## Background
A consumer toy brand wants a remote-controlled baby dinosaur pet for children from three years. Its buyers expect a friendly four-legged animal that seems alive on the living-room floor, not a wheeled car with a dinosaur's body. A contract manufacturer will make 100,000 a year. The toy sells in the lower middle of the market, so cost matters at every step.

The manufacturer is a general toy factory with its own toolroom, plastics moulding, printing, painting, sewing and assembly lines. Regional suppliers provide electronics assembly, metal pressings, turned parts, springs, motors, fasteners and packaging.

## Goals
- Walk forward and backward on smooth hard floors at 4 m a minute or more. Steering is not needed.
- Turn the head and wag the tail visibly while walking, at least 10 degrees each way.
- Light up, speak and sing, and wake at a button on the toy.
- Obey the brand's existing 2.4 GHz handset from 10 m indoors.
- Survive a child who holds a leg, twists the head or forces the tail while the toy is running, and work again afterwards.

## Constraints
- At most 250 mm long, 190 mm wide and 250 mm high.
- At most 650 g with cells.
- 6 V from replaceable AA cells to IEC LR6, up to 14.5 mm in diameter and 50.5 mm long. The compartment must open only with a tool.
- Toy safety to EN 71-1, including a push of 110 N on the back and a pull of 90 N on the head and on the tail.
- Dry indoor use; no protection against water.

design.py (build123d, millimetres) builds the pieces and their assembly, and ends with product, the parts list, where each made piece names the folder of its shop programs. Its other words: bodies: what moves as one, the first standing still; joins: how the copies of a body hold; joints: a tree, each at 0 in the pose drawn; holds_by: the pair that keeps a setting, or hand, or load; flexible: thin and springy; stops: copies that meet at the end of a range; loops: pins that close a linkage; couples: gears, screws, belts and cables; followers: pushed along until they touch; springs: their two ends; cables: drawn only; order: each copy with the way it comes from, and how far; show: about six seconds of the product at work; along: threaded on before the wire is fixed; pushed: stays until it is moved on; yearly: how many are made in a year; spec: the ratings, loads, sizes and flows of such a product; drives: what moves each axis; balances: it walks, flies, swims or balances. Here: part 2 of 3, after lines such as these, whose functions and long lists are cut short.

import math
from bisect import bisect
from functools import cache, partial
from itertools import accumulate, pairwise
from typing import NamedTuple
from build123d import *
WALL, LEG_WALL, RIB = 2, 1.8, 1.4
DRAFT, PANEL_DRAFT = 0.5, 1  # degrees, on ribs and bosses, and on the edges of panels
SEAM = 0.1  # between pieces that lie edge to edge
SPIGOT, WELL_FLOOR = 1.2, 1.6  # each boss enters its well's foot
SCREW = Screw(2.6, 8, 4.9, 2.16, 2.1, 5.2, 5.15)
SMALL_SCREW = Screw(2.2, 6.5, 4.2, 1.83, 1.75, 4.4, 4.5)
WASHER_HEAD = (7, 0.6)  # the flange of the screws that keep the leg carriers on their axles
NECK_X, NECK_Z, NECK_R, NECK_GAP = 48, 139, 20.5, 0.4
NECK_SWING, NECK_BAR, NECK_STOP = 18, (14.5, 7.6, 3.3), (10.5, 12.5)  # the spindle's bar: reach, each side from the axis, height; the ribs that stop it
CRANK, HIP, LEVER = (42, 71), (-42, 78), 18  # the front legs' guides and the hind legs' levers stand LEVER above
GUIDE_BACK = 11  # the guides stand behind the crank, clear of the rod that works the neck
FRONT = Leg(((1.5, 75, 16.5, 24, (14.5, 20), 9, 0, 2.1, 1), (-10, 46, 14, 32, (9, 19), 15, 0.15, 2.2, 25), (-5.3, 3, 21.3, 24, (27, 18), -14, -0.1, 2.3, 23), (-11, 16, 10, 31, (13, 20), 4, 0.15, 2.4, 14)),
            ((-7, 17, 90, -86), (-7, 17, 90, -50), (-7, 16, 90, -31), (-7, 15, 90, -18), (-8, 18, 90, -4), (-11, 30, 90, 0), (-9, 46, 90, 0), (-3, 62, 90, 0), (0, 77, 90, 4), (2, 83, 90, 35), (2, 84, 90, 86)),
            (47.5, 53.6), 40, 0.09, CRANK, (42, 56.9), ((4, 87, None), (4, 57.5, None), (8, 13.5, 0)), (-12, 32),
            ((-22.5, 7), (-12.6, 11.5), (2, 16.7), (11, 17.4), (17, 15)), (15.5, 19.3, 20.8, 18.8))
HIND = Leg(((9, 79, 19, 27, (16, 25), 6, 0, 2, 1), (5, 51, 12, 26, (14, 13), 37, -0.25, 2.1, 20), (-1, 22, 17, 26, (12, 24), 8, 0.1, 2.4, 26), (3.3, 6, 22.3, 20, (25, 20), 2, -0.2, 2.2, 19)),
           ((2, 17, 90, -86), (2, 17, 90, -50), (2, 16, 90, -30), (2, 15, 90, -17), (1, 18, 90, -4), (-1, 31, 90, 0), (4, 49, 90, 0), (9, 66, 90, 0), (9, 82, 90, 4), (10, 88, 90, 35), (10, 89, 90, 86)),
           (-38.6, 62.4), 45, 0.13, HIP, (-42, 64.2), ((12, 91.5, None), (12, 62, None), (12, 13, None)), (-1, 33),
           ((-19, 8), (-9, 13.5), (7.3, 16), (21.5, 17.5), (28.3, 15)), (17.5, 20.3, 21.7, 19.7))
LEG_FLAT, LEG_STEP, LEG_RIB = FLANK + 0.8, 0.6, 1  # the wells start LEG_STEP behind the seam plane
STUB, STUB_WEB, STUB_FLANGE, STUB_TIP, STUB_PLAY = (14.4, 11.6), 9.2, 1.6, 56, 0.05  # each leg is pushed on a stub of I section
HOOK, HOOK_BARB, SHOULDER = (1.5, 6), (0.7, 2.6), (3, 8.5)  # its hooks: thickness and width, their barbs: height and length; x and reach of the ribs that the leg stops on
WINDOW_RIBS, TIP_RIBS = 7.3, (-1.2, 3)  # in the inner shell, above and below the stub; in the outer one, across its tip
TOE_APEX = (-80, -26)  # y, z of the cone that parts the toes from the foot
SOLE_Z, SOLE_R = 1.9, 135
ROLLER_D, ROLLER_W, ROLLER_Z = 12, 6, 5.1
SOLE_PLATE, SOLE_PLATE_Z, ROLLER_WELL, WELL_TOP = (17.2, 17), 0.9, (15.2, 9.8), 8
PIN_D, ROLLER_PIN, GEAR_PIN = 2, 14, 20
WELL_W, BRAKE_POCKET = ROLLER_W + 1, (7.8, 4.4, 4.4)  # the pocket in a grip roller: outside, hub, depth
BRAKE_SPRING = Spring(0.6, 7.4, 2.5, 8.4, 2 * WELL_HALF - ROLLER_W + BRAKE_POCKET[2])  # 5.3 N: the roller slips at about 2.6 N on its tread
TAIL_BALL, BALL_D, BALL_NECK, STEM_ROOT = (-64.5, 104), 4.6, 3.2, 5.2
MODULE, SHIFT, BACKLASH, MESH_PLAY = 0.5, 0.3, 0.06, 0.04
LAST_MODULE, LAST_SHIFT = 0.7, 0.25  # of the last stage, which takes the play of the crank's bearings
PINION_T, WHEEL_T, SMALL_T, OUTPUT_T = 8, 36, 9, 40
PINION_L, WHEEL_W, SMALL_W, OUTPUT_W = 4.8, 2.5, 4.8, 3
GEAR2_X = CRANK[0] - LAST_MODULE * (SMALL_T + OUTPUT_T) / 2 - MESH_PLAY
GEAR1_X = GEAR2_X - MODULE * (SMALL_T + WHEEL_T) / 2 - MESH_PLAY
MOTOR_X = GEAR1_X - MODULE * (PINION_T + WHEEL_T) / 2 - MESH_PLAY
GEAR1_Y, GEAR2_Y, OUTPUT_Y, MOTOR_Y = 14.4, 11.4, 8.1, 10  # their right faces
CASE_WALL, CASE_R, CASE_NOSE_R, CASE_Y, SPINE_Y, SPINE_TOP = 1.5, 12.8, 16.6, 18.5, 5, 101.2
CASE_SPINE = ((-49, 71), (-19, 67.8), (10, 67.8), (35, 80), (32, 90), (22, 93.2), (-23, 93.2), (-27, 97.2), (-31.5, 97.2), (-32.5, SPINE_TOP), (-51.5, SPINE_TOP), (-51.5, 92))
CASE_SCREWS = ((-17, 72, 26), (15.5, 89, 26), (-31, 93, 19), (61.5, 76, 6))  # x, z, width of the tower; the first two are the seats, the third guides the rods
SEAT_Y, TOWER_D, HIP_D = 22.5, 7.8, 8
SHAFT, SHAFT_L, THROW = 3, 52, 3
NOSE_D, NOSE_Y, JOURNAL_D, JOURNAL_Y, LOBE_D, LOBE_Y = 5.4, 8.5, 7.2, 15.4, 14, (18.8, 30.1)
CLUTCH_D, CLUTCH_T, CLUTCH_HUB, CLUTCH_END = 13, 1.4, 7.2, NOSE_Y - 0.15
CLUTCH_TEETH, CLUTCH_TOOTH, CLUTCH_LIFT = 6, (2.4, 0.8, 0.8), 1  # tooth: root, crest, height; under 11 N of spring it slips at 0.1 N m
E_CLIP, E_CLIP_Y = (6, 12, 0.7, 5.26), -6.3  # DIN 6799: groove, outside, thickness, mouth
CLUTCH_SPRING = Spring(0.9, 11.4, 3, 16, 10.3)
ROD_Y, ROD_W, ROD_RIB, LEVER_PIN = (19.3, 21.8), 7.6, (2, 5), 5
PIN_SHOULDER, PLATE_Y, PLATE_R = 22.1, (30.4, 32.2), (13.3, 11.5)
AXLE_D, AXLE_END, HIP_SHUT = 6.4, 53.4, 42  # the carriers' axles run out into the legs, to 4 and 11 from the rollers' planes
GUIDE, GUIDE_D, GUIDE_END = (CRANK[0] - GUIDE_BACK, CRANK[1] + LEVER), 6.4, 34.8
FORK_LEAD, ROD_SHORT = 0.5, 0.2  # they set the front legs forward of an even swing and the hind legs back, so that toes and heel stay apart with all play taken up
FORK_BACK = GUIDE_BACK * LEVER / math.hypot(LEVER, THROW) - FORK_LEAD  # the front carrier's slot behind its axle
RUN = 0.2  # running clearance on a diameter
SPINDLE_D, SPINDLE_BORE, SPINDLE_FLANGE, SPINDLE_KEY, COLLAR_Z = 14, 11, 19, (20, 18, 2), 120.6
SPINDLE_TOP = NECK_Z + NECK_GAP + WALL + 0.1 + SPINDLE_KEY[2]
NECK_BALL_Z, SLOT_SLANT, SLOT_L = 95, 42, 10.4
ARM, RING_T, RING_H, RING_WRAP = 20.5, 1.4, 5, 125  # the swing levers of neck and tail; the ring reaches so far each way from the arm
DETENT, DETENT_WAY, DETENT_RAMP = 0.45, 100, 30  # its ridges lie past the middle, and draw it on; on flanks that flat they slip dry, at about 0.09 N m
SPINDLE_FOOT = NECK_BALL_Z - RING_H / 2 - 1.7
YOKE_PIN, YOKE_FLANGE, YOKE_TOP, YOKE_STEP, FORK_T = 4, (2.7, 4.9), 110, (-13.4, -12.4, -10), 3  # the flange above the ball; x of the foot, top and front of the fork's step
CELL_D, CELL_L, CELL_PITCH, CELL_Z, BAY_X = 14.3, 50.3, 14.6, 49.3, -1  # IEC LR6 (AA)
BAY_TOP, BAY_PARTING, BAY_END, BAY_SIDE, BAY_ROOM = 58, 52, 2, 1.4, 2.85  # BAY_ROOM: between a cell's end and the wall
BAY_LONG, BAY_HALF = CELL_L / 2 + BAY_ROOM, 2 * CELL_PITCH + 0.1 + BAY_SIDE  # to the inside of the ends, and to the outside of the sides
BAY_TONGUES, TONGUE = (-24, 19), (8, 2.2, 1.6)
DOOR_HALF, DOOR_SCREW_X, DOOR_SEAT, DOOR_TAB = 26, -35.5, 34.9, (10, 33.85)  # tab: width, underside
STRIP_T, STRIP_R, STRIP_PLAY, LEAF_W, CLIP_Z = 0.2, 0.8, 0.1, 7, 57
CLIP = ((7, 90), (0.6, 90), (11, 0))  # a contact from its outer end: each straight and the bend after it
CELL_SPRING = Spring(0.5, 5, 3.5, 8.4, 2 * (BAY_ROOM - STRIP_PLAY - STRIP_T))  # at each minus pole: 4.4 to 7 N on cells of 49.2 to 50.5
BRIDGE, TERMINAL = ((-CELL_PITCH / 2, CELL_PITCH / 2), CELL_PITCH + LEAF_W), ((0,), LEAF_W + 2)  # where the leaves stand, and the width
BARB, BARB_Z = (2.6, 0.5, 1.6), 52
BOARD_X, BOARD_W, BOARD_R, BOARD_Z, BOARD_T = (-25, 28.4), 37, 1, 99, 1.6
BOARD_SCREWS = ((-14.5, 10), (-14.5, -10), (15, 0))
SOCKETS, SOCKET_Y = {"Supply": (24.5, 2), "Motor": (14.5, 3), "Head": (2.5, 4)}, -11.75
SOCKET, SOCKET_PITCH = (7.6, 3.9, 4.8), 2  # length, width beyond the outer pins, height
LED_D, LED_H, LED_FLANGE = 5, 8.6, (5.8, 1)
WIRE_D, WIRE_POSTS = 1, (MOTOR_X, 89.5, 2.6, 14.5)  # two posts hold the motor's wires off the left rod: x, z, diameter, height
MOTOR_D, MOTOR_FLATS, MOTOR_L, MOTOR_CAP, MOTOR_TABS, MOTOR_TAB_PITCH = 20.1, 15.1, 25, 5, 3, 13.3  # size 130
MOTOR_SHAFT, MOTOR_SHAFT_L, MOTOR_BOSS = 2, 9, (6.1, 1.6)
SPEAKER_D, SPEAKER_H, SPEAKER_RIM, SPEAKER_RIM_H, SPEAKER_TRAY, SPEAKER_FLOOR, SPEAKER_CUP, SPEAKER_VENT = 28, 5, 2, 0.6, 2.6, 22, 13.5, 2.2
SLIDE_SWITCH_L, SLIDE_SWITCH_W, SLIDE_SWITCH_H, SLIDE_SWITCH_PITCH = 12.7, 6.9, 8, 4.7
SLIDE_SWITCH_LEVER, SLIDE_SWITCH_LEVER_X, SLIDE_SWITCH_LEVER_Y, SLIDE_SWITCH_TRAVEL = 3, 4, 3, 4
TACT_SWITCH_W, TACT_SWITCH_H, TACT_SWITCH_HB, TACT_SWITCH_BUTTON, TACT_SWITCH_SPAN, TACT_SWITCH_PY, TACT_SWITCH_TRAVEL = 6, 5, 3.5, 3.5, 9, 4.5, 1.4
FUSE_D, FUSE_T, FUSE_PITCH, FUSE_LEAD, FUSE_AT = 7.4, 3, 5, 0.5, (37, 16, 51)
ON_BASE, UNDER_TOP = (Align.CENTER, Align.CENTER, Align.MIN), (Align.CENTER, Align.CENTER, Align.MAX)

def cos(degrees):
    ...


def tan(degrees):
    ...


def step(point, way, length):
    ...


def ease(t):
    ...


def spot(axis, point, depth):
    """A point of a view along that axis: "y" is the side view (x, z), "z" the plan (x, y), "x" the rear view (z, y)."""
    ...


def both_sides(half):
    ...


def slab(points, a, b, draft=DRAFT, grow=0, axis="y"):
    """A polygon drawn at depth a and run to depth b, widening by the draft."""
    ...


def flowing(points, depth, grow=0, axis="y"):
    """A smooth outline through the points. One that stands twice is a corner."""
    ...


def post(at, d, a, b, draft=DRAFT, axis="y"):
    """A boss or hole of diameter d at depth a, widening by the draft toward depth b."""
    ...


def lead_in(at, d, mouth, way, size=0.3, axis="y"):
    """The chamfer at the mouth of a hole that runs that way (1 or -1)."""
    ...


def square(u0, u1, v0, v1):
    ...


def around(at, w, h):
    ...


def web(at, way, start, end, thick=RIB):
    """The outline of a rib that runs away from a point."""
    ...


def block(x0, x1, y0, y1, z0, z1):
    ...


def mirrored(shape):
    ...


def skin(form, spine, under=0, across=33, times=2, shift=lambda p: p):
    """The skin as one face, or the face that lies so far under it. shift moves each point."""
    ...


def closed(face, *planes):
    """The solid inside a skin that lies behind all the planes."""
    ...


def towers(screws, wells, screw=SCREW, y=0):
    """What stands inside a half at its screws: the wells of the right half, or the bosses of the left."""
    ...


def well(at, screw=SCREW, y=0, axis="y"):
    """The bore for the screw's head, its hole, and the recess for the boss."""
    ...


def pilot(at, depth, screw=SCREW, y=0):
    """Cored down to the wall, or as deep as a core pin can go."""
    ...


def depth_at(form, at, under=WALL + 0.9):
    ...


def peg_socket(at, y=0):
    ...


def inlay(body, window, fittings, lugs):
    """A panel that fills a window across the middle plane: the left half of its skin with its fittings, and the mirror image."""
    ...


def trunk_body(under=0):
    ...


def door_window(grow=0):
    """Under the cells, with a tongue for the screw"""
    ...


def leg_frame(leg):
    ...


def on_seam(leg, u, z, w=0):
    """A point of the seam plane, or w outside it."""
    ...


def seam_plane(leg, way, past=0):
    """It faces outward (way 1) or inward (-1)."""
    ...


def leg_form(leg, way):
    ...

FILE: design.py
@cache
def leg_skin(leg, way, under):
    return skin(leg_form(leg, way), leg.spine, under, 21, shift=lambda p: on_seam(leg, p.X, p.Z, way * p.Y))


@cache
def leg_body(leg, way, under=0):
    flat = [Plane(leg_frame(leg).inverse() * Plane.XZ.offset(-LEG_FLAT - under).location)] if way < 0 else []
    return closed(leg_skin(leg, way, under), seam_plane(leg, -way, 0.5 if under else 0), *flat)


@cache
def toes_body(leg):
    """The foot with its toes swelling out of it."""
    def swell(p):
        rise = 0
        for ((a, _), (b, _)), top in zip(pairwise(leg.toes), leg.toe_tops):
            across, up = (2 * p.X - a - b) / (b - a), max(p.Z - 8, 0) / (top - 8)
            rise += max(1 - across**2 - up**2, 0) ** 0.7 * ease((p.Z - SOLE_Z) / 5)
        return on_seam(leg, p.X, p.Z, p.Y + 1.7 * rise * ease(p.Y / 7))

    return closed(skin(leg_form(leg, 1), leg.spine[:6], 0, 91, 3, swell), seam_plane(leg, -1), Plane.XY.offset(25))


def toe_zone(leg, grow=0):
    """A cone through the toes' outline, so that it cuts the foot's wall nearly square."""
    (first, _), (last, z), form = leg.toes[0], leg.toes[-1], leg_form(leg, 1)
    apex = Vector((first + last) / 2, *TOE_APEX)
    edge = [(first + 2, -8)] * 2 + [leg.toes[0]]
    for ((a, low), (b, high)), top in zip(pairwise(leg.toes), leg.toe_tops):
        edge += [(a + (b - a) * f, base + (top - base) * h) for f, base, h in ((0.18, low, 0.68), (0.5, low, 1), (0.82, high, 0.68))] + [(b, high)] * 2
    edge += [(last + 8, z)] * 2 + [(last + 8, -8)] * 2
    rays = [on_seam(leg, u, z, depth_at(form, (u, z), 0) if form(u, 0, z) < 0 else 8 * (u < 0)) - apex for u, z in edge]
    return Solid.make_loft([flowing([tuple(apex + ray * ((y - apex.Y) / ray.Y))[::2] for ray in rays], y, grow) for y in (-8, 30)], ruled=True)


def seam_spots(leg, spots):
    """Each as x, z and tie, with the depth of the seam there."""
    return [((on_seam(leg, u, z).X, z, *tie), on_seam(leg, u, z).Y) for u, z, *tie in spots]


def roller_hole(leg, grow=0):
    return leg_frame(leg).inverse() * slab(around(leg.roller, *ROLLER_WELL), 1, WELL_TOP, 0, SEAM + grow, "z")


def tip_ribs(leg):
    """Two upright ribs, notched for the tip of the carrier's stub and tied above and below it"""
    (x, y, z), half = point(leg_frame(leg).inverse(), spot("y", leg.hub, STUB_TIP)), STUB[1] / 2 - (STUB_TIP - LEG_FLAT) * tan(DRAFT) + STUB_PLAY
    upright = [around((x + u, z), LEG_RIB, 44) for u in TIP_RIBS]
    ties = [square(x + TIP_RIBS[0], x + TIP_RIBS[1], z + side * (half + 0.1), z + side * (half + 0.1 + LEG_RIB)) for side in (1, -1)]
    return [slab(rib, y - 6, 30).cut(slab(around((x, z), 20, 2 * half), y + 5.5, -30)) for rib in (*upright, *ties)]


def outer_shell(leg, body, screws, pegs=(), ribs=()):
    """Its bosses and pegs reach past the seam plane"""
    bosses = seam_spots(leg, screws)
    posts = [*((at, SCREW.boss, y - LEG_STEP - SPIGOT) for at, y in bosses), *((at, 2.9, y - 3) for at, y in seam_spots(leg, pegs))]
    pilots = [pilot(at, depth_at(leg_form(leg, 1), screw, LEG_WALL + 0.6), y=y - LEG_STEP) for (at, y), screw in zip(bosses, screws)]
    with BuildPart() as shell:
        add(body)
        add(leg_body(leg, 1, LEG_WALL).cut(*ribs) if ribs else leg_body(leg, 1, LEG_WALL), mode=Mode.SUBTRACT)
        add(min(post(at, d, y, y + 45).split(leg_skin(leg, 1, LEG_WALL / 2), Keep.ALL), key=lambda end: end.center().Y) for at, d, y in posts)
        add([*pilots, roller_hole(leg)], mode=Mode.SUBTRACT)
    return shell.part


@cache
def leg_outer(leg):
    return outer_shell(leg, leg_body(leg, 1), leg.screws[:-1], [leg.peg], tip_ribs(leg)).cut(toe_zone(leg, SEAM))


@cache
def leg_toes(leg):
    return outer_shell(leg, toes_body(leg) & toe_zone(leg), leg.screws[-1:])


def leg_wells(leg):
    """Where each screw's well starts, behind the seam plane."""
    return [(at, y - LEG_STEP) for at, y in seam_spots(leg, leg.screws)]


def stub_window(leg):
    """The carrier's stub passes it, and hooks behind its upright edges"""
    return leg_frame(leg).inverse() * slab(around(leg.hub, *STUB), LEG_FLAT - 1, LEG_FLAT + LEG_WALL + 0.5, 0, STUB_PLAY)


@cache
def leg_inner(leg):
    (at, y), = seam_spots(leg, [leg.peg])
    wells = [(at, -y) for at, y in leg_wells(leg)]
    ribs = [slab(around((0, leg.hub[1] + side * WINDOW_RIBS), 70, LEG_RIB - 0.1), -2, 45) for side in (1, -1)]
    fittings = [*(part for at, y in wells for part in towers([at], True, y=y)), peg_socket(at, 0.8 - y), *ribs]
    with BuildPart() as shell:
        add(leg_body(leg, -1))
        add(leg_body(leg, -1, LEG_WALL).cut(*map(mirrored, fittings)), mode=Mode.SUBTRACT)
        add(mirrored(post(at, SCREW.well + 2.4, y, y + 3)) for at, y in wells)
        add([roller_hole(leg), stub_window(leg), *(mirrored(cut) for at, y in wells for cut in well(at, y=y))], mode=Mode.SUBTRACT)
    return shell.part


def make_front_leg_outer_left():
    return leg_outer(FRONT)


def make_front_leg_outer_right():
    return mirrored(leg_outer(FRONT))


def make_front_leg_inner_left():
    return leg_inner(FRONT)


def make_front_leg_inner_right():
    return mirrored(leg_inner(FRONT))


def make_front_toes_left():
    return leg_toes(FRONT)


def make_front_toes_right():
    return mirrored(leg_toes(FRONT))


def make_hind_leg_outer_left():
    return leg_outer(HIND)


def make_hind_leg_outer_right():
    return mirrored(leg_outer(HIND))


def make_hind_leg_inner_left():
    return leg_inner(HIND)


def make_hind_leg_inner_right():
    return mirrored(leg_inner(HIND))


def make_hind_toes_left():
    return leg_toes(HIND)


def make_hind_toes_right():
    return mirrored(leg_toes(HIND))


def make_sole_plate():
    """Its well holds the roller, whose pin lies over the sole's inside."""
    with BuildPart() as plate:
        with BuildSketch(Plane.XY.offset(SOLE_PLATE_Z)):
            RectangleRounded(*SOLE_PLATE, 5)
        extrude(amount=SOLE_Z - SOLE_PLATE_Z - 0.02)
        with BuildSketch(Plane.XY.offset(SOLE_PLATE_Z)):
            Rectangle(*ROLLER_WELL)
        extrude(amount=WELL_TOP - SOLE_PLATE_Z, taper=DRAFT)
        with BuildSketch():
            Rectangle(ROLLER_D + 0.9, WELL_W)
        extrude(amount=WELL_TOP + 1, taper=DRAFT, mode=Mode.SUBTRACT)
        with Locations(Location((0, 0, ROLLER_Z), (90, 0, 0))):
            Cylinder(PIN_D / 2 - 0.02, ROLLER_PIN, mode=Mode.SUBTRACT)
    return plate.part


def roller(*side):
    """Its section runs through these points, from one edge of the tread by the bore to the other."""
    rim, half = ROLLER_D / 2 - 0.5, ROLLER_W / 2
    with BuildPart() as wheel:
        with BuildSketch(Plane.XZ):
            with BuildLine():
                Polyline((rim, half), *side, (rim, -half))
                ThreePointArc((rim, -half), (ROLLER_D / 2, 0), (rim, half))
            make_face()
        revolve(axis=Axis.Z)
    return wheel.part


def make_grip_roller():
    """A spring in its pocket presses its flat face on the well's wall: it holds the floor for the leg's push, and slips when the toy is shoved"""
    (outside, hub, deep), half, bore = BRAKE_POCKET, ROLLER_W / 2, (PIN_D + RUN) / 2
    slope = deep * tan(1)
    return roller((outside / 2 + slope, half), (outside / 2, half - deep), (hub / 2, half - deep), (hub / 2 - slope, half), (bore, half), (bore, -half))


def make_free_roller():
    side = ((4.5, ROLLER_W / 2), (4.1, 1), (2.6, 1), (2.2, ROLLER_W / 2), ((PIN_D + RUN) / 2, ROLLER_W / 2))
    return roller(*side, *((r, -z) for r, z in reversed(side)))


def coil(spring):
    with BuildPart() as part:
        Cylinder(spring.d / 2, spring.fitted, align=ON_BASE)
        Cylinder(spring.d / 2 - spring.wire, spring.fitted, align=ON_BASE, mode=Mode.SUBTRACT)
    return part.part


def make_brake_spring():
    return coil(BRAKE_SPRING)


# ---- Drive. Its pieces are drawn in side view, with Z counting outward from the middle plane
def teeth(count, shift, first=0, module=MODULE):
    """Involute teeth of 20 degrees; one stands at the angle first."""
    pitch = module * count / 2
    base, root, tip = pitch * cos(20), pitch + module * (shift - 1.25), pitch + module * (shift + 1)

    def half(r):
        roll = math.acos(base / max(r, base))
        return math.degrees((module * (math.pi / 2 + 2 * shift * tan(20)) - BACKLASH) / (2 * pitch) + tan(20) - math.radians(20) - math.tan(roll) + roll)

    radii = [max(base, root) + (tip - max(base, root)) * f for f in (0, 0.45, 1)]
    with BuildSketch() as outline:
        with BuildLine():
            for k in range(count):
                middle = first + 360 * k / count
                flanks = [[step((0, 0), middle + side * half(r), r) for r in radii] for side in (-1, 1)]
                feet = [step((0, 0), angle, root) for angle in (middle - half(root), middle + half(root), middle + 360 / count - half(root))]
                for flank, foot in zip(flanks, feet):
                    ThreePointArc(*flank)
                    if root < base:
                        Line(foot, flank[0])
                Line(flanks[0][-1], flanks[1][-1])
                Line(feet[1], feet[2])
        make_face()
    return outline.sketch


def make_motor_pinion():
    with BuildPart() as pinion:
        extrude(teeth(PINION_T, SHIFT), amount=PINION_L)
        Cylinder(MOTOR_SHAFT / 2 - 0.01, 20, mode=Mode.SUBTRACT)  # the shaft's knurl bites into it
        add(lead_in((0, 0), MOTOR_SHAFT, 0, 1, 0.2, "z"), mode=Mode.SUBTRACT)
    return pinion.part


def double_gear(module, shift):
    """The wheel's outer face lies on z = 0, and the small gear under it."""
    with BuildPart() as gear:
        extrude(teeth(WHEEL_T, -SHIFT, 180 / WHEEL_T), amount=-WHEEL_W)
        extrude(teeth(SMALL_T, shift, module=module), amount=-WHEEL_W - SMALL_W)
        with BuildSketch(Plane.XY.offset(-0.9)):
            Circle(6.8)
            Circle(2.4, mode=Mode.SUBTRACT)
        extrude(amount=1, mode=Mode.SUBTRACT)
        Cylinder(PIN_D / 2 + 0.05, 20, mode=Mode.SUBTRACT)
    return gear.part


def make_double_gear():
    return double_gear(MODULE, SHIFT)


def make_second_gear():
    return double_gear(LAST_MODULE, LAST_SHIFT)


CLUTCH_Y, SPRING_SEAT = CLUTCH_END - CLUTCH_T, E_CLIP_Y + CLUTCH_SPRING.fitted  # the toothed faces, and the gear's back


def clutch_teeth(play=0):
    root, crest, high = CLUTCH_TOOTH
    with BuildPart() as ridges:
        with BuildSketch(Plane.YZ.offset(CLUTCH_HUB / 2 - 0.5)):
            Polygon((-root / 2 - play, CLUTCH_Y), (-crest / 2 - play, CLUTCH_Y - high - play), (crest / 2 + play, CLUTCH_Y - high - play), (root / 2 + play, CLUTCH_Y), align=None)
        extrude(amount=(CLUTCH_D - CLUTCH_HUB) / 2 + 0.3 + 5 * play)
    return [Rot(0, 0, 360 * k / CLUTCH_TEETH) * ridges.part for k in range(CLUTCH_TEETH)]


def make_output_gear():
    """It rides on the clutch plate's hub, and the spring holds its six grooves on the plate's ridges. Its sleeve guides the spring and stops on the clip."""
    with BuildPart() as gear:
        extrude(Pos(0, 0, OUTPUT_Y) * teeth(OUTPUT_T, -LAST_SHIFT, 180 / OUTPUT_T, LAST_MODULE), amount=-OUTPUT_W)
        with BuildSketch(Plane.XY.offset(SPRING_SEAT)):
            Circle(CLUTCH_D / 2 + 1.5)
        extrude(amount=OUTPUT_Y - OUTPUT_W - SPRING_SEAT)
        add(post((0, 0), 22.6, OUTPUT_Y - 1.3, OUTPUT_Y, 10, "z").cut(post((0, 0), CLUTCH_D + 5, OUTPUT_Y - 1.3, OUTPUT_Y, -10, "z")), mode=Mode.SUBTRACT)
        add(post((0, 0), CLUTCH_SPRING.d - 2 * CLUTCH_SPRING.wire - 0.2, SPRING_SEAT, E_CLIP_Y + CLUTCH_LIFT, -DRAFT, "z"))
        add([post((0, 0), CLUTCH_D + 1.5, CLUTCH_Y, OUTPUT_Y + 1, axis="z"), *clutch_teeth(0.04), post((0, 0), CLUTCH_HUB + RUN, CLUTCH_Y, E_CLIP_Y, -DRAFT, "z")], mode=Mode.SUBTRACT)
    return gear.part


def square_hole(size, a, b, draft=0):
    with BuildPart() as hole:
        with BuildSketch(Plane.XY.offset(a)):
            RectangleRounded(size, size, 0.3)
        extrude(amount=b - a, taper=-draft)
    return hole.part


def make_clutch_plate():
    """It is keyed on the square shaft, between the eccentrics. A clip on its hub takes the spring, so the thrust stays within this piece."""
    groove, _, thick, _ = E_CLIP
    with BuildPart() as plate:
        with BuildSketch(Plane.XY.offset(CLUTCH_Y)):
            Circle(CLUTCH_D / 2)
        extrude(amount=CLUTCH_T)
        add([*clutch_teeth(), post((0, 0), CLUTCH_HUB, CLUTCH_Y, -CLUTCH_END, -DRAFT, "z")])
        chamfer(plate.faces().sort_by(Axis.Z)[0].edges(), 0.3)
        with BuildSketch(Plane.XY.offset(E_CLIP_Y - thick)):
            Circle(CLUTCH_HUB)
            Circle(groove / 2, mode=Mode.SUBTRACT)
        extrude(amount=thick + 0.05, mode=Mode.SUBTRACT)
        add([*(square_hole(SHAFT + 0.05, 0, end, DRAFT) for end in (-10, 10)), square_hole(SHAFT + 0.1, CLUTCH_END - 0.5, CLUTCH_END + 0.1, 45)], mode=Mode.SUBTRACT)
    return plate.part


def make_clutch_spring():
    return coil(CLUTCH_SPRING)


def make_crankshaft():
    with BuildPart() as shaft:
        with BuildSketch():
            RectangleRounded(SHAFT, SHAFT, 0.3)
        extrude(amount=SHAFT_L / 2, both=True)
    return shaft.part


def axle(at):
    """A carrier's axle, which stands on a shoulder just inside the carrier's plate."""
    with BuildPart() as stub:
        add(post(at, AXLE_D, LOBE_Y[1], AXLE_END, -DRAFT, "z"))
        chamfer(stub.faces().sort_by(Axis.Z)[-1].edges(), 0.3)
    return stub.part


def make_eccentric():
    """Its lobe drives the rod, and its axle the front leg. The shaft's end stops it one way and the leg's carrier the other, so its press only takes out the play."""
    (near, far), floor, lobe = LOBE_Y, SHAFT_L / 2, (THROW, 0)
    with BuildPart() as eccentric:
        add(post(lobe, LOBE_D, near, far, -DRAFT, "z"))
        chamfer(eccentric.faces().sort_by(Axis.Z)[-1].edges(), 0.3)
        add(post(lobe, LOBE_D - 3.9, far - 2, near, axis="z"), mode=Mode.SUBTRACT)
        add([post((0, 0), NOSE_D, JOURNAL_Y, NOSE_Y, -DRAFT, "z"), post((0, 0), JOURNAL_D, near, JOURNAL_Y, -DRAFT, "z"), post((0, 0), JOURNAL_D, near, far - 1, axis="z"), axle(lobe)])
        add([square_hole(SHAFT - 0.03, floor - 3, floor), square_hole(SHAFT - 0.03, floor - 3, NOSE_Y, DRAFT), square_hole(SHAFT, NOSE_Y + 0.8, NOSE_Y - 0.1, 25)], mode=Mode.SUBTRACT)  # tight at its floor
        add([post(lobe, SCREW.pilot + 0.05, AXLE_END, far + 1, -DRAFT, "z"), post((0, 0), 2.2, floor, far - 1.7, -DRAFT, "z")], mode=Mode.SUBTRACT)
    return eccentric.part


ROD_EYE = (HIP[0] - CRANK[0] + ROD_SHORT, HIP[1] + LEVER - CRANK[1])  # from the big end, with the legs in the middle of their swing
ROD_SLOT = (NECK_X - CRANK[0], NECK_BALL_Z - CRANK[1])
ROD_FORK = (HIP[0] - CRANK[0], TAIL_BALL[1] - CRANK[1])


def rod(neck):
    """The left rod has a slanted slot that swings the neck, the right one an upright slot that swings the tail. The front carrier keeps its hub on the lobe."""
    (inner, outer), hub, eye = ROD_Y, LOBE_D + 4, LEVER_PIN + RUN
    with BuildPart() as link:
        with BuildSketch(Plane.XY.offset(inner)):
            Circle(hub / 2)
            with Locations(ROD_EYE):
                Circle(LEVER_PIN / 2 + 2.4)
            SlotCenterPoint(Vector(ROD_EYE) / 2, (0, 0), ROD_W)
            if neck:
                SlotCenterPoint(Vector(ROD_SLOT) / 2, (0, 0), 9)
                with Locations(ROD_SLOT):
                    SlotCenterToCenter(SLOT_L, BALL_D + 4.6, SLOT_SLANT)
                    SlotCenterToCenter(SLOT_L, BALL_D + RUN, SLOT_SLANT, mode=Mode.SUBTRACT)
            else:
                with Locations(step(ROD_FORK, 90, -1.4)):
                    RectangleRounded(BALL_D + 6.4, 13.2, 2)
                with Locations(ROD_FORK):
                    RectangleRounded(BALL_D + RUN, BALL_D + 1.4, 1, mode=Mode.SUBTRACT)
            with Locations(ROD_EYE):
                Circle(eye / 2, mode=Mode.SUBTRACT)
        extrude(amount=outer - inner)
        add(post((0, 0), hub, outer, LOBE_Y[1], -DRAFT, "z"))
        add(slab(web((0, 0), math.degrees(math.atan2(*ROD_EYE[::-1])), hub / 2 - 1, math.hypot(*ROD_EYE) - LEVER_PIN - 1.5, ROD_RIB[0]), outer, outer + ROD_RIB[1], -DRAFT, axis="z"))  # against buckling
        add([post((0, 0), LOBE_D + RUN, inner, LOBE_Y[1], -DRAFT, "z"), lead_in((0, 0), LOBE_D + RUN, inner, 1, axis="z"), lead_in(ROD_EYE, eye, outer, -1, 0.5, "z")], mode=Mode.SUBTRACT)
    return link.part


def make_rod_right():
    return rod(neck=False)


def make_rod_left():
    return rod(neck=True).mirror(Plane.XY)


def hook_windows(grow=0):
    """In a carrier's plate, under the barbs."""
    x, catch = STUB[0] / 2, LEG_FLAT + LEG_WALL + STUB_PLAY
    return [slab(square(side * x, side * (x + 1.4), -HOOK[1] / 2 - 0.3, HOOK[1] / 2 + 0.3), catch + grow, PLATE_Y[0] - 1, grow=grow, axis="z") for side in (1, -1)]


def leg_stub():
    """What stands on a carrier's plate and carries the leg, and the holes through both."""
    (inner, outer), (x, z), (thick, wide), (barb, ramp) = PLATE_Y, (size / 2 for size in STUB), HOOK, HOOK_BARB
    catch, root = LEG_FLAT + LEG_WALL + STUB_PLAY, (LEG_FLAT - outer) * tan(DRAFT)
    under = z - STUB_FLANGE
    section = both_sides(((STUB_WEB / 2, under), (x, under), (x, z), (-x, z), (-x, under), (-STUB_WEB / 2, under)))
    hook = ((x - thick, outer), (x + 0.05, outer), (x + 0.05, catch), (x + barb, catch), (x + barb, catch + 0.4), (x - 0.3, catch + ramp), (x - thick + 0.15, catch + ramp))
    with BuildPart() as stub:
        add(slab(section, outer, STUB_TIP, -DRAFT, root, "z"))
        add(slab(around((0, 0), 2 * x - 1.4, 2 * z - 1.4), STUB_TIP, outer, 20, axis="z"), mode=Mode.INTERSECT)
        add(slab(square(u - RIB / 2, u + RIB / 2, side * (z - 1), side * SHOULDER[1]), LEG_FLAT - STUB_PLAY, outer, axis="z") for u in (SHOULDER[0], -SHOULDER[0]) for side in (1, -1))
        add(slab([(side * u, v) for u, v in hook], -wide, wide, 0) & slab(around((0, 0), 20, wide), catch + ramp, outer, axis="z") for side in (1, -1))
    holes = [post((0, 0), AXLE_D + RUN, LOBE_Y[1], AXLE_END, -DRAFT, "z"), post((0, 0), WASHER_HEAD[0] + 0.3, AXLE_END - 0.1, STUB_TIP, 0, "z"), *hook_windows()]
    return stub.part, holes


def front_carrier():
    """It rides on the eccentric's axle, and its fork on the gearbox's guide. Drawn for the right side."""
    (inner, outer), (stub, holes), reach = PLATE_Y, leg_stub(), math.sqrt(GUIDE_BACK**2 + LEVER**2 - FORK_BACK**2)
    top, half = reach + THROW + 1.2, GUIDE_D / 2 + 4.2
    with BuildPart() as carrier:
        with BuildSketch(Plane.XY.offset(inner)):
            Circle(PLATE_R[0])
            Polygon((half - FORK_BACK, top), (-half - FORK_BACK, top), (-half - FORK_BACK, reach - 2 * THROW - 4), (2 - PLATE_R[0], -6), (7, 11), align=None)
            with Locations((-FORK_BACK, reach + THROW)):
                SlotCenterToCenter(4 * THROW + 1.2, GUIDE_D + RUN + 0.05, 90, mode=Mode.SUBTRACT)
        extrude(amount=outer - inner)
        add(stub)
        add([*holes, lead_in((0, 0), AXLE_D + RUN, inner, 1, axis="z")], mode=Mode.SUBTRACT)
    return carrier.part


def make_front_carrier_right():
    return front_carrier()


def make_front_carrier_left():
    return front_carrier().mirror(Plane.XY)


def make_hind_carrier():
    """It rocks on the gearbox's hip and its axle; the rod works its pin."""
    (inner, outer), (stub, holes), pin, start = PLATE_Y, leg_stub(), (0, LEVER), 20
    with BuildPart() as carrier:
        with BuildSketch(Plane.XY.offset(inner)):
            Circle(PLATE_R[1])
            SlotCenterPoint((0, LEVER / 2), pin, LEVER_PIN + 4)
        extrude(amount=outer - inner)
        add([stub, post((0, 0), HIP_D + 3.2, start, inner, axis="z"), post(pin, LEVER_PIN + 3, PIN_SHOULDER, inner, axis="z"), post(pin, LEVER_PIN, PIN_SHOULDER, ROD_Y[0] - 0.6, -DRAFT, "z")])
        add(slab(web((x, 0), 90, HIP_D / 2, LEVER - 1.5, 1.6), PIN_SHOULDER + 1, inner, axis="z") for x in (-2.8, 2.8))
        chamfer(carrier.faces().sort_by(Axis.Z)[0].edges(), 0.4)
        add([*holes, post((0, 0), HIP_D + RUN, start, inner, -DRAFT, "z"), lead_in((0, 0), HIP_D + RUN, start, 1, axis="z"), lead_in((0, 0), AXLE_D + RUN, inner, 1, axis="z")], mode=Mode.SUBTRACT)
        add([post(pin, LEVER_PIN - 0.4, PIN_SHOULDER + 1.6, outer, axis="z"), post(pin, 2, ROD_Y[0] - 1, outer, 0, "z")], mode=Mode.SUBTRACT)
    return carrier.part


def motor_outline(play=0):
    with BuildSketch() as outline:
        Circle(MOTOR_D / 2 + play)
        Rectangle(MOTOR_D + 2, MOTOR_FLATS + 2 * play, mode=Mode.INTERSECT)
    return outline.sketch


def tub(under=0):
    with BuildPart() as body:
        with BuildSketch():
            SlotCenterPoint(((MOTOR_X + CRANK[0]) / 2, CRANK[1]), CRANK, 2 * (CASE_R - under))
            with Locations(CRANK):
                Circle(CASE_NOSE_R - under)
        extrude(amount=CASE_Y - under, taper=PANEL_DRAFT)
    return body.part


def motor_window(grow=0):
    """For the motor's tags and leads."""
    return slab(square(MOTOR_X - 4.2, MOTOR_X + 4.2, CRANK[1] - 8, CRANK[1] + CASE_R + 1), MOTOR_L - MOTOR_Y - 0.3 - grow, 40, grow=grow, axis="z")

def case_half(right):
    """A tub for motor and gears, and a spine that runs back to the hips. Drawn as a right half."""
    z, floor, web_floor = CRANK[1], CASE_Y - CASE_WALL, SPINE_Y - CASE_WALL
    motor, (nose_x, nose_z, _) = (MOTOR_X, z), CASE_SCREWS[-1]
    motor_end = MOTOR_Y if right else MOTOR_L - MOTOR_Y
    with BuildPart() as cradle:
        add(slab(web(motor, way, 8 if abs(way) < 150 else 5.6, CASE_R + 2), 0, floor, axis="z") for way in (68, 112, 160, -160, -112, -68))
        add(tub(CASE_WALL / 2), mode=Mode.INTERSECT)
        extrude(Pos(motor) * Rot(0, 0, 90) * motor_outline(0.12), amount=motor_end + 0.05, taper=DRAFT, mode=Mode.SUBTRACT)
    with BuildPart() as case:
        add(slab(CASE_SPINE, 0, SPINE_Y, -DRAFT, axis="z"))
        add(slab(CASE_SPINE, 0, web_floor, -DRAFT, -CASE_WALL, "z"), mode=Mode.SUBTRACT)
        add([tub(), slab(web((nose_x, nose_z), 195, 0, 5.5, 3), 0, SPINE_Y, -DRAFT, axis="z"), slab(web(GUIDE, bearing(GUIDE, CRANK), 0, 6, 3), 0, floor, -DRAFT, axis="z")])
        add(tub(CASE_WALL), mode=Mode.SUBTRACT)
        add(cradle.part)
        add(post((x, v), TOWER_D, 0, width, -DRAFT, "z") for x, v, width in CASE_SCREWS)
        add([post(HIP, HIP_D + 2.4, 0, 19.7, -PANEL_DRAFT, "z"), post(HIP, HIP_D, 19.7, LOBE_Y[1], -DRAFT, "z"), axle(HIP), post(CRANK, JOURNAL_D + 3, JOURNAL_Y + 0.1, floor, axis="z")])
        add([post(GUIDE, GUIDE_D, GUIDE_END - 0.8, 0, axis="z"), post(GUIDE, GUIDE_D, GUIDE_END - 0.8, GUIDE_END, -30, "z")])
        add(slab(square(CASE_SPINE[-1][0] + 1, CASE_SCREWS[2][0] - 3, 92, 93.5), 0, web_floor, axis="z"))  # lower bearing of the yoke
        add(slab(web(HIP, bearing(HIP, end), 0, math.dist(HIP, end), 1.2), 0, web_floor, axis="z") for end in (CASE_SCREWS[0][:2], (HIP[0] - 3.5, 92.5)))  # ribs from the hip
        add(slab(web(HIP, 90, 0, 20), CASE_Y, web_floor, axis="z").split(Plane((0, HIP[1] + 20, SPINE_Y), z_dir=(0, 0.85, 1)), Keep.BOTTOM))  # and its gusset
        for x, face in ((GEAR1_X, GEAR1_Y), (GEAR2_X, GEAR2_Y)):  # posts for the gears' pins
            if right:
                add(post((x, z), 4.4, face + 0.15, floor, axis="z").cut(post((GEAR1_X, z), 19.1, 0, GEAR1_Y + 0.2, 0, "z")))
                add([post((x, z), PIN_D + 0.03, face, floor + 0.5, 0, "z"), lead_in((x, z), PIN_D, face + 0.15, 1, 0.2, "z")], mode=Mode.SUBTRACT)
            else:
                tip, pin_end = WHEEL_W + SMALL_W - face + 0.15, GEAR_PIN - floor - 0.3
                add(post((x, z), 4.1, tip, floor, axis="z"))
                add([post((x, z), PIN_D + 0.15, tip, pin_end, -DRAFT, "z"), lead_in((x, z), PIN_D + 0.15, tip, 1, 0.2, "z"), post((x, z), 2, pin_end + 1.5, CASE_Y, axis="z")], mode=Mode.SUBTRACT)
        for x, v, width in CASE_SCREWS:
            if right:
                add(well((x, v), axis="z"), mode=Mode.SUBTRACT)
            else:
                add(post((x, v), SCREW.boss, 0, -SPIGOT, -3, "z"))
                add([post((x, v), SCREW.pilot + 0.05, -SPIGOT, 8, -DRAFT, "z"), post((x, v), SCREW.well - 0.3, 6.2, 40, axis="z")], mode=Mode.SUBTRACT)
        add([post(HIP, 4.8, LOBE_Y[1] - 2, 0, axis="z"), *(post(HIP, SCREW.pilot - 0.1, HIP_SHUT, end, axis="z") for end in (0, AXLE_END)), *(post(GUIDE, 3, GUIDE_END / 2, end, axis="z") for end in (0, GUIDE_END))], mode=Mode.SUBTRACT)
        add([post(CRANK, JOURNAL_D + 0.15, 0, 40, 0, "z"), lead_in(CRANK, JOURNAL_D + 0.15, CASE_Y, -1, axis="z"), post((HIP[0], 0), YOKE_PIN + RUN, 91, 103, 0)], mode=Mode.SUBTRACT)
        if right:
            add(post(motor, 3.4, 0, 40, 0, "z"), mode=Mode.SUBTRACT)
        else:
            x, v, d, high = WIRE_POSTS
            add(post((x + side * (d + WIRE_D) / 2, v), d, web_floor, high, -DRAFT, "z") for side in (1, -1))
            add(motor_window(), mode=Mode.SUBTRACT)
    return case.part


def make_gearbox_right():
    return case_half(right=True)


def make_gearbox_left():
    return case_half(right=False).mirror(Plane.XY)


def ball_arm(start, way, root_d):
    """A tapered arm from a hub to the ball at ARM from its axis."""
    with BuildPart() as arm:
        with Locations(Plane(Vector(way) * start, z_dir=way)):
            Cone(root_d / 2, BALL_NECK / 2, ARM - start, align=ON_BASE)
            with Locations((0, 0, ARM - start)):
                Sphere(BALL_D / 2)
    return arm.part


def detents(a, b, draft=0):
    """Two V grooves along a drum, or the ridges that lie in them, from height a to b. The lever's arm points along +y."""
    tip, half = SPINDLE_D / 2 - DETENT, 1.2 / tan(DETENT_RAMP)
    return [Rot(0, 0, 90 + side * DETENT_WAY) * slab(((tip, 0), (tip + 1.2, -half), (tip + 1.2, half)), a, b, draft, axis="z") for side in (1, -1)]


def make_swing_lever():
    """Its open ring snaps on the neck's spindle or the tail's yoke. Forced by hand, its ridges ride out of their grooves; the drive clicks them in again at the stop."""
    inside = SPINDLE_D / 2 + RUN / 2
    with BuildPart() as lever:
        with BuildSketch() as ring:
            Circle(inside + RING_T)
            Circle(inside, mode=Mode.SUBTRACT)
            Polygon((0, 0), step((0, 0), 90 + RING_WRAP, 30), step((0, 0), 90 - RING_WRAP, 30), align=None, mode=Mode.SUBTRACT)
            fillet(ring.vertices(), 0.5)
        extrude(amount=RING_H / 2, both=True)
        add([*detents(-RING_H / 2, RING_H / 2), ball_arm(inside + 0.4, Y, 4.2)])
    return lever.part


def spindle_bore(past=0):
    return post((0, 0), SPINDLE_BORE + 2 * past * tan(DRAFT), SPINDLE_TOP + past, SPINDLE_FOOT, -DRAFT, "z")


def drafted(wide, low, high, half):
    """A block that thins toward both ends in x."""
    return slab(square(low, high, -wide / 2, wide / 2), 0, half, -0.7, axis="x").fuse(slab(square(low, high, -wide / 2, wide / 2), 0, -half, -0.7, axis="x"))


def make_neck_spindle():
    """About the neck's axis, at its true height. The head's wires run through it and out at the back; its bar meets the trunk's stops."""
    key, under_top, (reach, side, high) = SPINDLE_TOP - SPINDLE_KEY[2], NECK_Z - WALL - 0.3, NECK_BAR
    flanges = (SPINDLE_FOOT, NECK_BALL_Z + RING_H / 2 + 0.1, COLLAR_Z, under_top - 1.6)
    bar = both_sides(((reach, side / cos(NECK_SWING) - reach * tan(NECK_SWING)), (0, side / cos(NECK_SWING)), (-reach, side / cos(NECK_SWING) - reach * tan(NECK_SWING))))
    with BuildPart() as spindle:
        add(post((0, 0), d, low - 1, top + 1, 0, "z") & drafted(d + 2, low, top, d) for d, low, top in (
            (SPINDLE_D, SPINDLE_FOOT, key + 1), *((SPINDLE_FLANGE, z, z + 1.6) for z in flanges)))
        add([drafted(SPINDLE_KEY[1], key, SPINDLE_TOP, SPINDLE_KEY[0] / 2), slab(bar, under_top - high - 1, under_top + 1, 0, axis="z") & drafted(20, under_top - high, under_top, reach)])
        add([spindle_bore(), slab(square(BOARD_Z + 1, BOARD_Z + 14, -3.8, 3.8), -3, -10, 1, axis="x")], mode=Mode.SUBTRACT)
        add([groove & drafted(8, SPINDLE_FOOT + 1.6, flanges[1], 9) for groove in detents(SPINDLE_FOOT, flanges[2])], mode=Mode.SUBTRACT)
    return spindle.part


def make_tail_yoke():
    """About its pin, with its fork on z = 0. A swing lever grips its drum, and the fork steps down behind the lever to swing the tail's stem."""
    (ball, z), (under, over), (rear, brow, front) = (TAIL_BALL[0] - HIP[0], TAIL_BALL[1]), YOKE_FLANGE, YOKE_STEP
    foot, top, end, half = SPINE_TOP - z, YOKE_TOP - z, ball - 7.5, BALL_D / 2 + 3
    side = ((-6, over), (-6, under), (front, under), (front - 0.2, -FORK_T / 2), (end, -FORK_T / 2), (end, FORK_T / 2), (rear, FORK_T / 2), (brow, over))
    with BuildPart() as yoke:
        add(slab(side, -2 * half, 2 * half, 0) & slab(square(end - 1, 0, -half, half), over, foot, -DRAFT, axis="z"))
        with BuildSketch():
            with Locations((ball - 6, 0)):
                SlotOverall(18, BALL_D + RUN)
        extrude(amount=FORK_T, both=True, mode=Mode.SUBTRACT)
        add(post((0, 0), d, a, b, -DRAFT, "z") for d, a, b in ((SPINDLE_FLANGE - 1.6, over, under), (SPINDLE_D, under, foot), (SPINDLE_D, over, top), (YOKE_PIN, foot, 91.5 - z)))
        chamfer(yoke.faces().sort_by(Axis.Z)[0].edges(), 0.4)
        add([post((0, 0), SPINDLE_D - 4, top, foot + 1.8, -DRAFT, "z"), post((0, 0), 1.7, foot + 2, foot - 4, -DRAFT, "z"), *map(mirrored, detents(under, foot, DRAFT))], mode=Mode.SUBTRACT)
    return yoke.part


# ---- Battery box and electrics
CELL_YS = [CELL_PITCH * k for k in (-1.5, -0.5, 0.5, 1.5)]
BRIDGES, TERMINALS = ((-1, -CELL_PITCH), (-1, CELL_PITCH), (1, 0)), ((1, CELL_YS[0]), (1, CELL_YS[3]))  # end, y


def make_battery_box():
    """Open below. Its end walls follow the belly, and carry the contacts over their upper edges."""
    ceiling, low, inside = BAY_TOP - BAY_SIDE, 28, BAY_HALF - BAY_SIDE
    plan, top_of_door = around((BAY_X, 0), 2 * (BAY_LONG + BAY_END), 2 * BAY_HALF), DOOR_SEAT + 1.9
    with BuildPart() as box:
        add([slab(plan, BAY_PARTING, BAY_TOP, -DRAFT, axis="z"), slab(plan, BAY_PARTING, low, -DRAFT, axis="z")])
        add(slab(around((BAY_X, 0), 2 * BAY_LONG, 2 * inside), ceiling, low - 1, axis="z"), mode=Mode.SUBTRACT)
        add(block(-50, 50, inside - 1, 50, 0, CELL_Z + 0.3), mode=Mode.SUBTRACT)
        add(trunk_body(WALL + 0.15), mode=Mode.INTERSECT)
        add(block(-50, 50, -2, 0, 0, 70), mode=Mode.SUBTRACT)
        add(block(x - TONGUE[0] / 2, x + TONGUE[0] / 2, BAY_HALF - 1, BAY_HALF + TONGUE[1], BAY_PARTING, BAY_PARTING + TONGUE[2]) for x in BAY_TONGUES)
        mirror(about=Plane.XZ)
        add(slab(((ceiling + 0.5, y - 1.6), (ceiling + 0.5, y + 1.6), (ceiling - 3, y + 0.5), (ceiling - 3, y - 0.5)), BAY_X - BAY_LONG - 1, BAY_X + BAY_LONG + 1, 0, axis="x") for y in (-CELL_PITCH, 0, CELL_PITCH))  # between the cells
        add([post((DOOR_SCREW_X, 0), SCREW.boss + 0.4, BAY_PARTING, top_of_door, -DRAFT, "z"), slab(square(DOOR_SCREW_X + 2, BAY_X - BAY_LONG - 1, -0.9, 0.9), BAY_PARTING, top_of_door + 0.5, -DRAFT, axis="z")])
        add(post((DOOR_SCREW_X, 0), SCREW.pilot + 0.05, top_of_door, BAY_PARTING, -DRAFT, "z"), mode=Mode.SUBTRACT)
        wide, high, long = BARB
        for end, y in (*BRIDGES, *TERMINALS):
            face = BAY_X + end * (BAY_LONG + BAY_END)
            add(slab(((face - end, BARB_Z), (face + end * high, BARB_Z), (face + end * high, BARB_Z + 0.3), (face - end * 0.1, BARB_Z + long), (face - end, BARB_Z + long)), y - wide / 2, y + wide / 2, 0))
        for end, y in ((end, y) for end in (1, -1) for y in CELL_YS):  # the contacts' legs and springs go in through the ceiling
            face, sides = BAY_X + end * BAY_LONG, (y - LEAF_W / 2 - 0.3, y + LEAF_W / 2 + 0.3)
            add([block(*sorted((face, face + end * 5)), *sides, CLIP_Z, 70), block(*sorted((face, face - end * (CELL_SPRING.free + 0.6))), *sides, ceiling - 1, 70)], mode=Mode.SUBTRACT)
        add(slab(around((BAY_X + BAY_LONG, 0), 10, DOOR_TAB[0] + 0.8), DOOR_TAB[1] + 3.6, low - 1, axis="z"), mode=Mode.SUBTRACT)
    return box.part


def make_battery_door():
    front, at, (wide, under) = BAY_X + BAY_LONG, (DOOR_SCREW_X, 0), DOOR_TAB
    ribs = [slab(around((BAY_X + x, 0), 1.2, 2 * DOOR_HALF - 5), CELL_Z - CELL_D / 2 - 0.15, 25, axis="z") for x in (-15, 15)]  # they hold the cells up
    boss, root = post(at, SCREW.well + 2.6, DOOR_SEAT + 1.4, 25, axis="z"), slab(square(front - 0.8, front + 3, -wide / 2, wide / 2), under + RIB, 25, axis="z")
    with BuildPart() as door:
        add(inlay(trunk_body, door_window(), [*ribs, boss, root], [block(front, front + 5, -wide / 2, wide / 2, under, under + RIB)]))
        add([post(at, SCREW.well, DOOR_SEAT, 25, axis="z"), post(at, SCREW.d + 0.2, 25, 45, 0, "z")], mode=Mode.SUBTRACT)
    return door.part


def contact(leaves, wide):
    """A clip over an end wall, with a leg for each cell that lies on the wall's inside. The wall's inner face and upper edge lie on x = 0 and z = 0."""
    def strip(runs):
        r = STRIP_R + STRIP_T / 2
        at, way, sides = (-BAY_END - STRIP_PLAY - STRIP_T / 2, -0.4 - CLIP[0][0]), 90, ([], [])
        for length, bend in runs:
            end, centre = step(at, way, length), step(step(at, way, length), way - 90, r)
            for edges, off in zip(sides, (STRIP_T / 2, -STRIP_T / 2)):
                edges.append(Edge.make_line(step(at, way + 90, off), step(end, way + 90, off)))
                if bend:
                    edges.append(Edge.make_three_point_arc(*(step(centre, way + 90 - bend * f, r + off) for f in (0, 0.5, 1))))
            at, way = step(centre, way + 90 - bend, r), way - bend
        return Plane.XZ * Face(Wire([*sides[0], *sides[1], Edge.make_line(sides[0][0] @ 0, sides[1][0] @ 0), Edge.make_line(sides[0][-1] @ 1, sides[1][-1] @ 1)]))

    with BuildPart() as clip:
        extrude(strip([(CLIP[0][0] - 0.6, 0)]), amount=wide / 2, both=True)
        for y in leaves:
            extrude(Pos(0, y, 0) * strip(CLIP), amount=LEAF_W / 2, both=True)
        with Locations((-BAY_END, 0, BARB_Z - CLIP_Z - 0.1)):
            Box(2, BARB[0] + 0.4, BARB[2] + 0.4, align=ON_BASE, mode=Mode.SUBTRACT)
    return clip.part


def make_bridge_contact():
    return contact(*BRIDGE)


def make_terminal_contact():
    return contact(*TERMINAL)


def make_cell_spring():
    return coil(CELL_SPRING)


def pins(poles):
    return [SOCKET_PITCH * (k - (poles - 1) / 2) for k in range(poles)]


def make_main_board():
    with BuildPart() as board:
        with BuildSketch():
            with Locations((sum(BOARD_X) / 2, 0)):
                RectangleRounded(BOARD_X[1] - BOARD_X[0], BOARD_W, BOARD_R)
            with Locations(*BOARD_SCREWS):
                Circle((SCREW.d + 0.3) / 2, mode=Mode.SUBTRACT)
            with Locations(*((x + pin, SOCKET_Y) for x, poles in SOCKETS.values() for pin in pins(poles))):
                Circle(0.375, mode=Mode.SUBTRACT)
        extrude(amount=BOARD_T)
    return board.part


# ---- Bought parts
def screw(size):
    with BuildPart() as part:
        with BuildSketch(Plane.XZ):
            with BuildLine():
                r, head = size.d / 2, size.head / 2
                Polyline((0, size.head_h), (0, -size.length), (0.2 * r, -size.length), (r, 0.8 * size.d - size.length), (r, 0), (head, 0), (head, 0.58 * size.head_h))
                TangentArc((head, 0.58 * size.head_h), (0.67 * head, size.head_h), tangent=(0, 1))
                Line((0.67 * head, size.head_h), (0, size.head_h))
            make_face()
        revolve(axis=Axis.Z)
        with BuildSketch(Plane.XY.offset(size.head_h)):  # cross recess
            Rectangle(size.d, 0.25 * size.d)
            Rectangle(0.25 * size.d, size.d)
        extrude(amount=-0.55 * size.head_h, mode=Mode.SUBTRACT)
    return part.part


def make_screw():
    return screw(SCREW)


def make_small_screw():
    return screw(SMALL_SCREW)


def make_washer_head_screw():
    with BuildPart() as part:
        add(screw(SCREW))
        Cylinder(WASHER_HEAD[0] / 2, WASHER_HEAD[1], align=ON_BASE)
    return part.part


def make_retaining_washer():
    with BuildPart() as washer:
        Cylinder(2.8, 0.5, align=ON_BASE)
        Cylinder(SCREW.d / 2, 0.5, align=ON_BASE, mode=Mode.SUBTRACT)
    return washer.part


def pin(length):
    with BuildPart() as part:
        Cylinder(PIN_D / 2, length, align=ON_BASE)
        chamfer(part.edges().filter_by(GeomType.CIRCLE), 0.2)
    return part.part


def make_gear_pin():
    return pin(GEAR_PIN)


def knurl(d, start, length):
    with BuildPart() as ridges:
        with BuildSketch(Plane.XY.offset(start)):
            with PolarLocations(d / 2 - 0.1, 10):
                RegularPolygon(0.125, 3)
        extrude(amount=length)
    return ridges.part


def make_roller_pin():
    """Its trailing end has a straight knurl, which bites into the sole plate."""
    with BuildPart() as axle:
        add([pin(ROLLER_PIN), knurl(PIN_D, 0.3, (ROLLER_PIN - ROLLER_W) / 2 - 0.8)])
    return axle.part


def make_e_clip():
    groove, outside, thick, mouth = E_CLIP
    with BuildPart() as clip:
        with BuildSketch():
            Circle(outside / 2)
            Circle(groove / 2, mode=Mode.SUBTRACT)
            Rectangle(outside, mouth, align=(Align.MIN, Align.CENTER), mode=Mode.SUBTRACT)
        extrude(amount=thick)
    return clip.part


def make_cell():
    with BuildPart() as cell:
        Cylinder(CELL_D / 2, CELL_L - 1.2, align=ON_BASE)
        fillet(cell.edges().filter_by(GeomType.CIRCLE), 0.5)
        Cylinder(2.55, CELL_L, align=ON_BASE)
    return cell.part


def make_motor():
    """Its front lies on z = 0, its flats face y."""
    with BuildPart() as motor:
        extrude(motor_outline(), amount=MOTOR_CAP - MOTOR_L)
        fillet(motor.faces().sort_by(Axis.Z)[-1].edges(), 0.9)
        extrude(Pos(0, 0, MOTOR_CAP - MOTOR_L) * motor_outline(-0.5), amount=-MOTOR_CAP)
        Cylinder(MOTOR_BOSS[0] / 2, MOTOR_BOSS[1], align=ON_BASE)
        Cylinder(MOTOR_SHAFT / 2 + 0.02, 2 * MOTOR_BOSS[1] + 2, mode=Mode.SUBTRACT)
        with Locations((0, 0, -MOTOR_L)):
            Cylinder(MOTOR_BOSS[0] / 2, MOTOR_TABS / 2, align=UNDER_TOP)
            with GridLocations(MOTOR_TAB_PITCH, 0, 2, 1):
                Box(0.4, 2, MOTOR_TABS, align=UNDER_TOP)
    return motor.part


def make_motor_shaft():
    with BuildPart() as shaft:
        with Locations((0, 0, MOTOR_SHAFT_L)):
            Cylinder(MOTOR_SHAFT / 2, MOTOR_SHAFT_L + MOTOR_BOSS[1] + 0.9, align=UNDER_TOP)
        chamfer(shaft.edges().group_by(Axis.Z)[-1], 0.2)
        add(knurl(MOTOR_SHAFT, GEAR1_Y - WHEEL_W - MOTOR_Y + 0.3, PINION_L - 0.6))
    return shaft.part


def make_capacitor():
    """A ceramic disc whose leads span the motor's tags."""
    with BuildPart() as capacitor:
        Cylinder(2, 1.3)
        fillet(capacitor.edges().filter_by(GeomType.CIRCLE), 0.5)
        Cylinder(0.25, MOTOR_TAB_PITCH - 0.4, rotation=(0, 90, 0))
    return capacitor.part


def make_fuse():
    """A disc with two leads toward -x. The longer one is bent to lie on the plus terminal."""
    long = FUSE_AT[0] - BAY_X - BAY_LONG - BAY_END - STRIP_PLAY - STRIP_T
    with BuildPart() as fuse:
        Cylinder(FUSE_D / 2, FUSE_T)
        fillet(fuse.edges().filter_by(GeomType.CIRCLE), 1)
        add(post((0, side * FUSE_PITCH / 2), FUSE_LEAD, 0, -length, 0, "x") for side, length in ((1, long), (-1, long - 2)))
        add(block(-long, FUSE_LEAD - long, (FUSE_PITCH - FUSE_LEAD) / 2, FUSE_PITCH / 2 + 5, -FUSE_LEAD / 2, FUSE_LEAD / 2))
    return fuse.part


def make_speaker_basket():
    a, b, g = SPEAKER_D / 2 - SPEAKER_RIM - 0.8, SPEAKER_FLOOR / 2, -SPEAKER_RIM_H
    with BuildPart() as basket:
        with BuildSketch(Plane.XZ):
            Polygon((0, -SPEAKER_TRAY), (b, -SPEAKER_TRAY), (a, g), (SPEAKER_D / 2, g), (SPEAKER_D / 2, g - 0.5), (a + 0.5, g - 0.5), (b + 0.4, -SPEAKER_TRAY - 0.5), (0, -SPEAKER_TRAY - 0.5), align=None)
        revolve(axis=Axis.Z)
        with PolarLocations((SPEAKER_CUP + SPEAKER_FLOOR) / 4, 6):
            Cylinder(SPEAKER_VENT / 2, 100, mode=Mode.SUBTRACT)
        with Locations((0, 0, -SPEAKER_H)):
            Cylinder(SPEAKER_CUP / 2, SPEAKER_H - SPEAKER_TRAY, align=ON_BASE)
        fillet(basket.edges().group_by(Axis.Z)[0], 0.5)
    return basket.part


def make_speaker_cone():
    a, g, c = SPEAKER_D / 2 - SPEAKER_RIM, -SPEAKER_RIM_H, SPEAKER_CUP * 0.36
    roll, low = 0.07 * SPEAKER_D, -SPEAKER_TRAY + 0.6
    with BuildPart() as cone:
        with BuildSketch(Plane.XZ):
            with BuildLine():
                for up in (0, 0.25):
                    Line((a - 0.02, g + up), (a - 0.8, g + up))
                    ThreePointArc((a - 0.8, g + up), (a - 0.8 - roll / 2, g + up + 0.1 * roll), (a - 0.8 - roll, g + up))
                    Line((a - 0.8 - roll, g + up), (c, low + up))
                    ThreePointArc((c, low + up), (c / 2, low + up + 0.19 * c), (0, low + up + 0.25 * c))
                Line((a - 0.02, g), (a - 0.02, g + 0.25))
                Line((0, low + 0.25 * c), (0, low + 0.25 * c + 0.25))
            make_face()
        revolve(axis=Axis.Z)
    return cone.part


def make_speaker_gasket():
    with BuildPart() as gasket:
        Cylinder(SPEAKER_D / 2, SPEAKER_RIM_H, align=UNDER_TOP)
        Cylinder(SPEAKER_D / 2 - SPEAKER_RIM, SPEAKER_RIM_H, align=UNDER_TOP, mode=Mode.SUBTRACT)
    return gasket.part


def make_speaker_terminals():
    with BuildPart() as terminals:
        with Locations((0, -(SPEAKER_FLOOR + SPEAKER_CUP) / 4, -SPEAKER_TRAY - 0.5)):
            Box(5.1, 3.6, 0.6, align=UNDER_TOP)
            with GridLocations(2.7, 0, 2, 1):
                Cylinder(1.1, 0.8, align=UNDER_TOP)
    return terminals.part


def make_lamp():
    with BuildPart() as lamp:
        Cylinder(LED_D / 2, LED_H, align=ON_BASE)
        fillet(lamp.faces().sort_by(Axis.Z)[-1].edges(), LED_D / 2 - 0.15)
        Cylinder(LED_FLANGE[0] / 2, LED_FLANGE[1], align=ON_BASE)
        with GridLocations(2.5, 0, 2, 1):
            Box(0.5, 0.5, 4, align=UNDER_TOP)
    return lamp.part


def make_slide_switch_body():
    with BuildPart() as body:
        Box(SLIDE_SWITCH_L - 0.4, SLIDE_SWITCH_W - 0.4, SLIDE_SWITCH_H, align=ON_BASE)
        with Locations((0, 0, SLIDE_SWITCH_H)):
            Box(SLIDE_SWITCH_L, SLIDE_SWITCH_W, SLIDE_SWITCH_H - 0.8, align=UNDER_TOP)
            Box(SLIDE_SWITCH_LEVER_X + SLIDE_SWITCH_TRAVEL + 0.2, SLIDE_SWITCH_LEVER_Y + 0.2, 2, mode=Mode.SUBTRACT)
        with GridLocations(SLIDE_SWITCH_PITCH, 0, 3, 1):
            Box(1.2, 0.4, 3.2, align=UNDER_TOP)
    return body.part


def make_slide_switch_lever():
    with BuildPart() as lever:
        with Locations((-SLIDE_SWITCH_TRAVEL / 2, 0, SLIDE_SWITCH_H + SLIDE_SWITCH_LEVER)):
            Box(SLIDE_SWITCH_LEVER_X, SLIDE_SWITCH_LEVER_Y, SLIDE_SWITCH_LEVER + 0.95, align=UNDER_TOP)
    return lever.part


def make_tact_switch_body():
    side = TACT_SWITCH_W / 2
    with BuildPart() as body:
        Box(TACT_SWITCH_W, TACT_SWITCH_W, TACT_SWITCH_HB, align=ON_BASE)
        with Locations((0, 0, TACT_SWITCH_HB)):
            Cylinder(TACT_SWITCH_BUTTON / 2 + 0.1, 2 * (0.8 + TACT_SWITCH_TRAVEL), mode=Mode.SUBTRACT)
        for y in (-TACT_SWITCH_PY / 2, TACT_SWITCH_PY / 2):
            with BuildSketch(Plane.XZ.offset(y)):
                Polygon((side - 0.3, 1), (side + 0.4, 1), (side + 0.4, 0), (TACT_SWITCH_SPAN / 2, 0), (TACT_SWITCH_SPAN / 2, 0.3), (side + 0.7, 0.3), (side + 0.7, 1.3), (side - 0.3, 1.3), align=None)
                mirror(about=Plane.YZ)
            extrude(amount=0.35, both=True)
    return body.part


def make_tact_switch_button():
    with BuildPart() as button:
        with Locations((0, 0, TACT_SWITCH_H)):
            Cylinder(TACT_SWITCH_BUTTON / 2, TACT_SWITCH_H - TACT_SWITCH_HB + 0.8, align=UNDER_TOP)
        chamfer(button.faces().sort_by(Axis.Z)[-1].edges(), 0.15)
    return button.part


def make_socket(poles):
    """Its pins stand on x = 0, its mouth faces +x."""
    long, high, wide = SOCKET[0], SOCKET[2], SOCKET[1] + SOCKET_PITCH * (poles - 1)
    with BuildPart() as socket:
        with Locations((long / 2 - 1.35, 0, 0)):
            Box(long, wide, high, align=ON_BASE)
        with Locations((long - 1.35, 0, 0.6)):
            Box(9, wide - 1.2, high - 1.2, align=ON_BASE, mode=Mode.SUBTRACT)
            Box(7, wide - 4.9, high, align=ON_BASE, mode=Mode.SUBTRACT)  # keyway
        with GridLocations(0, SOCKET_PITCH, 1, poles):
            Box(0.5, 0.5, 3.4, align=UNDER_TOP)
    return socket.part


def make_plug(poles):
    """Where it sits in the socket."""
    long, high, wide = SOCKET[0], SOCKET[2], SOCKET[1] + SOCKET_PITCH * (poles - 1)
    with BuildPart() as plug:
        with Locations((long - 1.35 - 1.1, 0, 0.6)):
            Box(6.8, wide - 1.16, high - 1.2, align=ON_BASE)
            Box(4.4, wide - 5, high - 0.7, align=ON_BASE)  # key
        with Locations((long - 1.35 + 1.9, 0, 0.3)):
            Box(0.8, wide - 0.1, high - 0.3, align=ON_BASE)
    return plug.part


LEFT, RIGHT = 1, -1
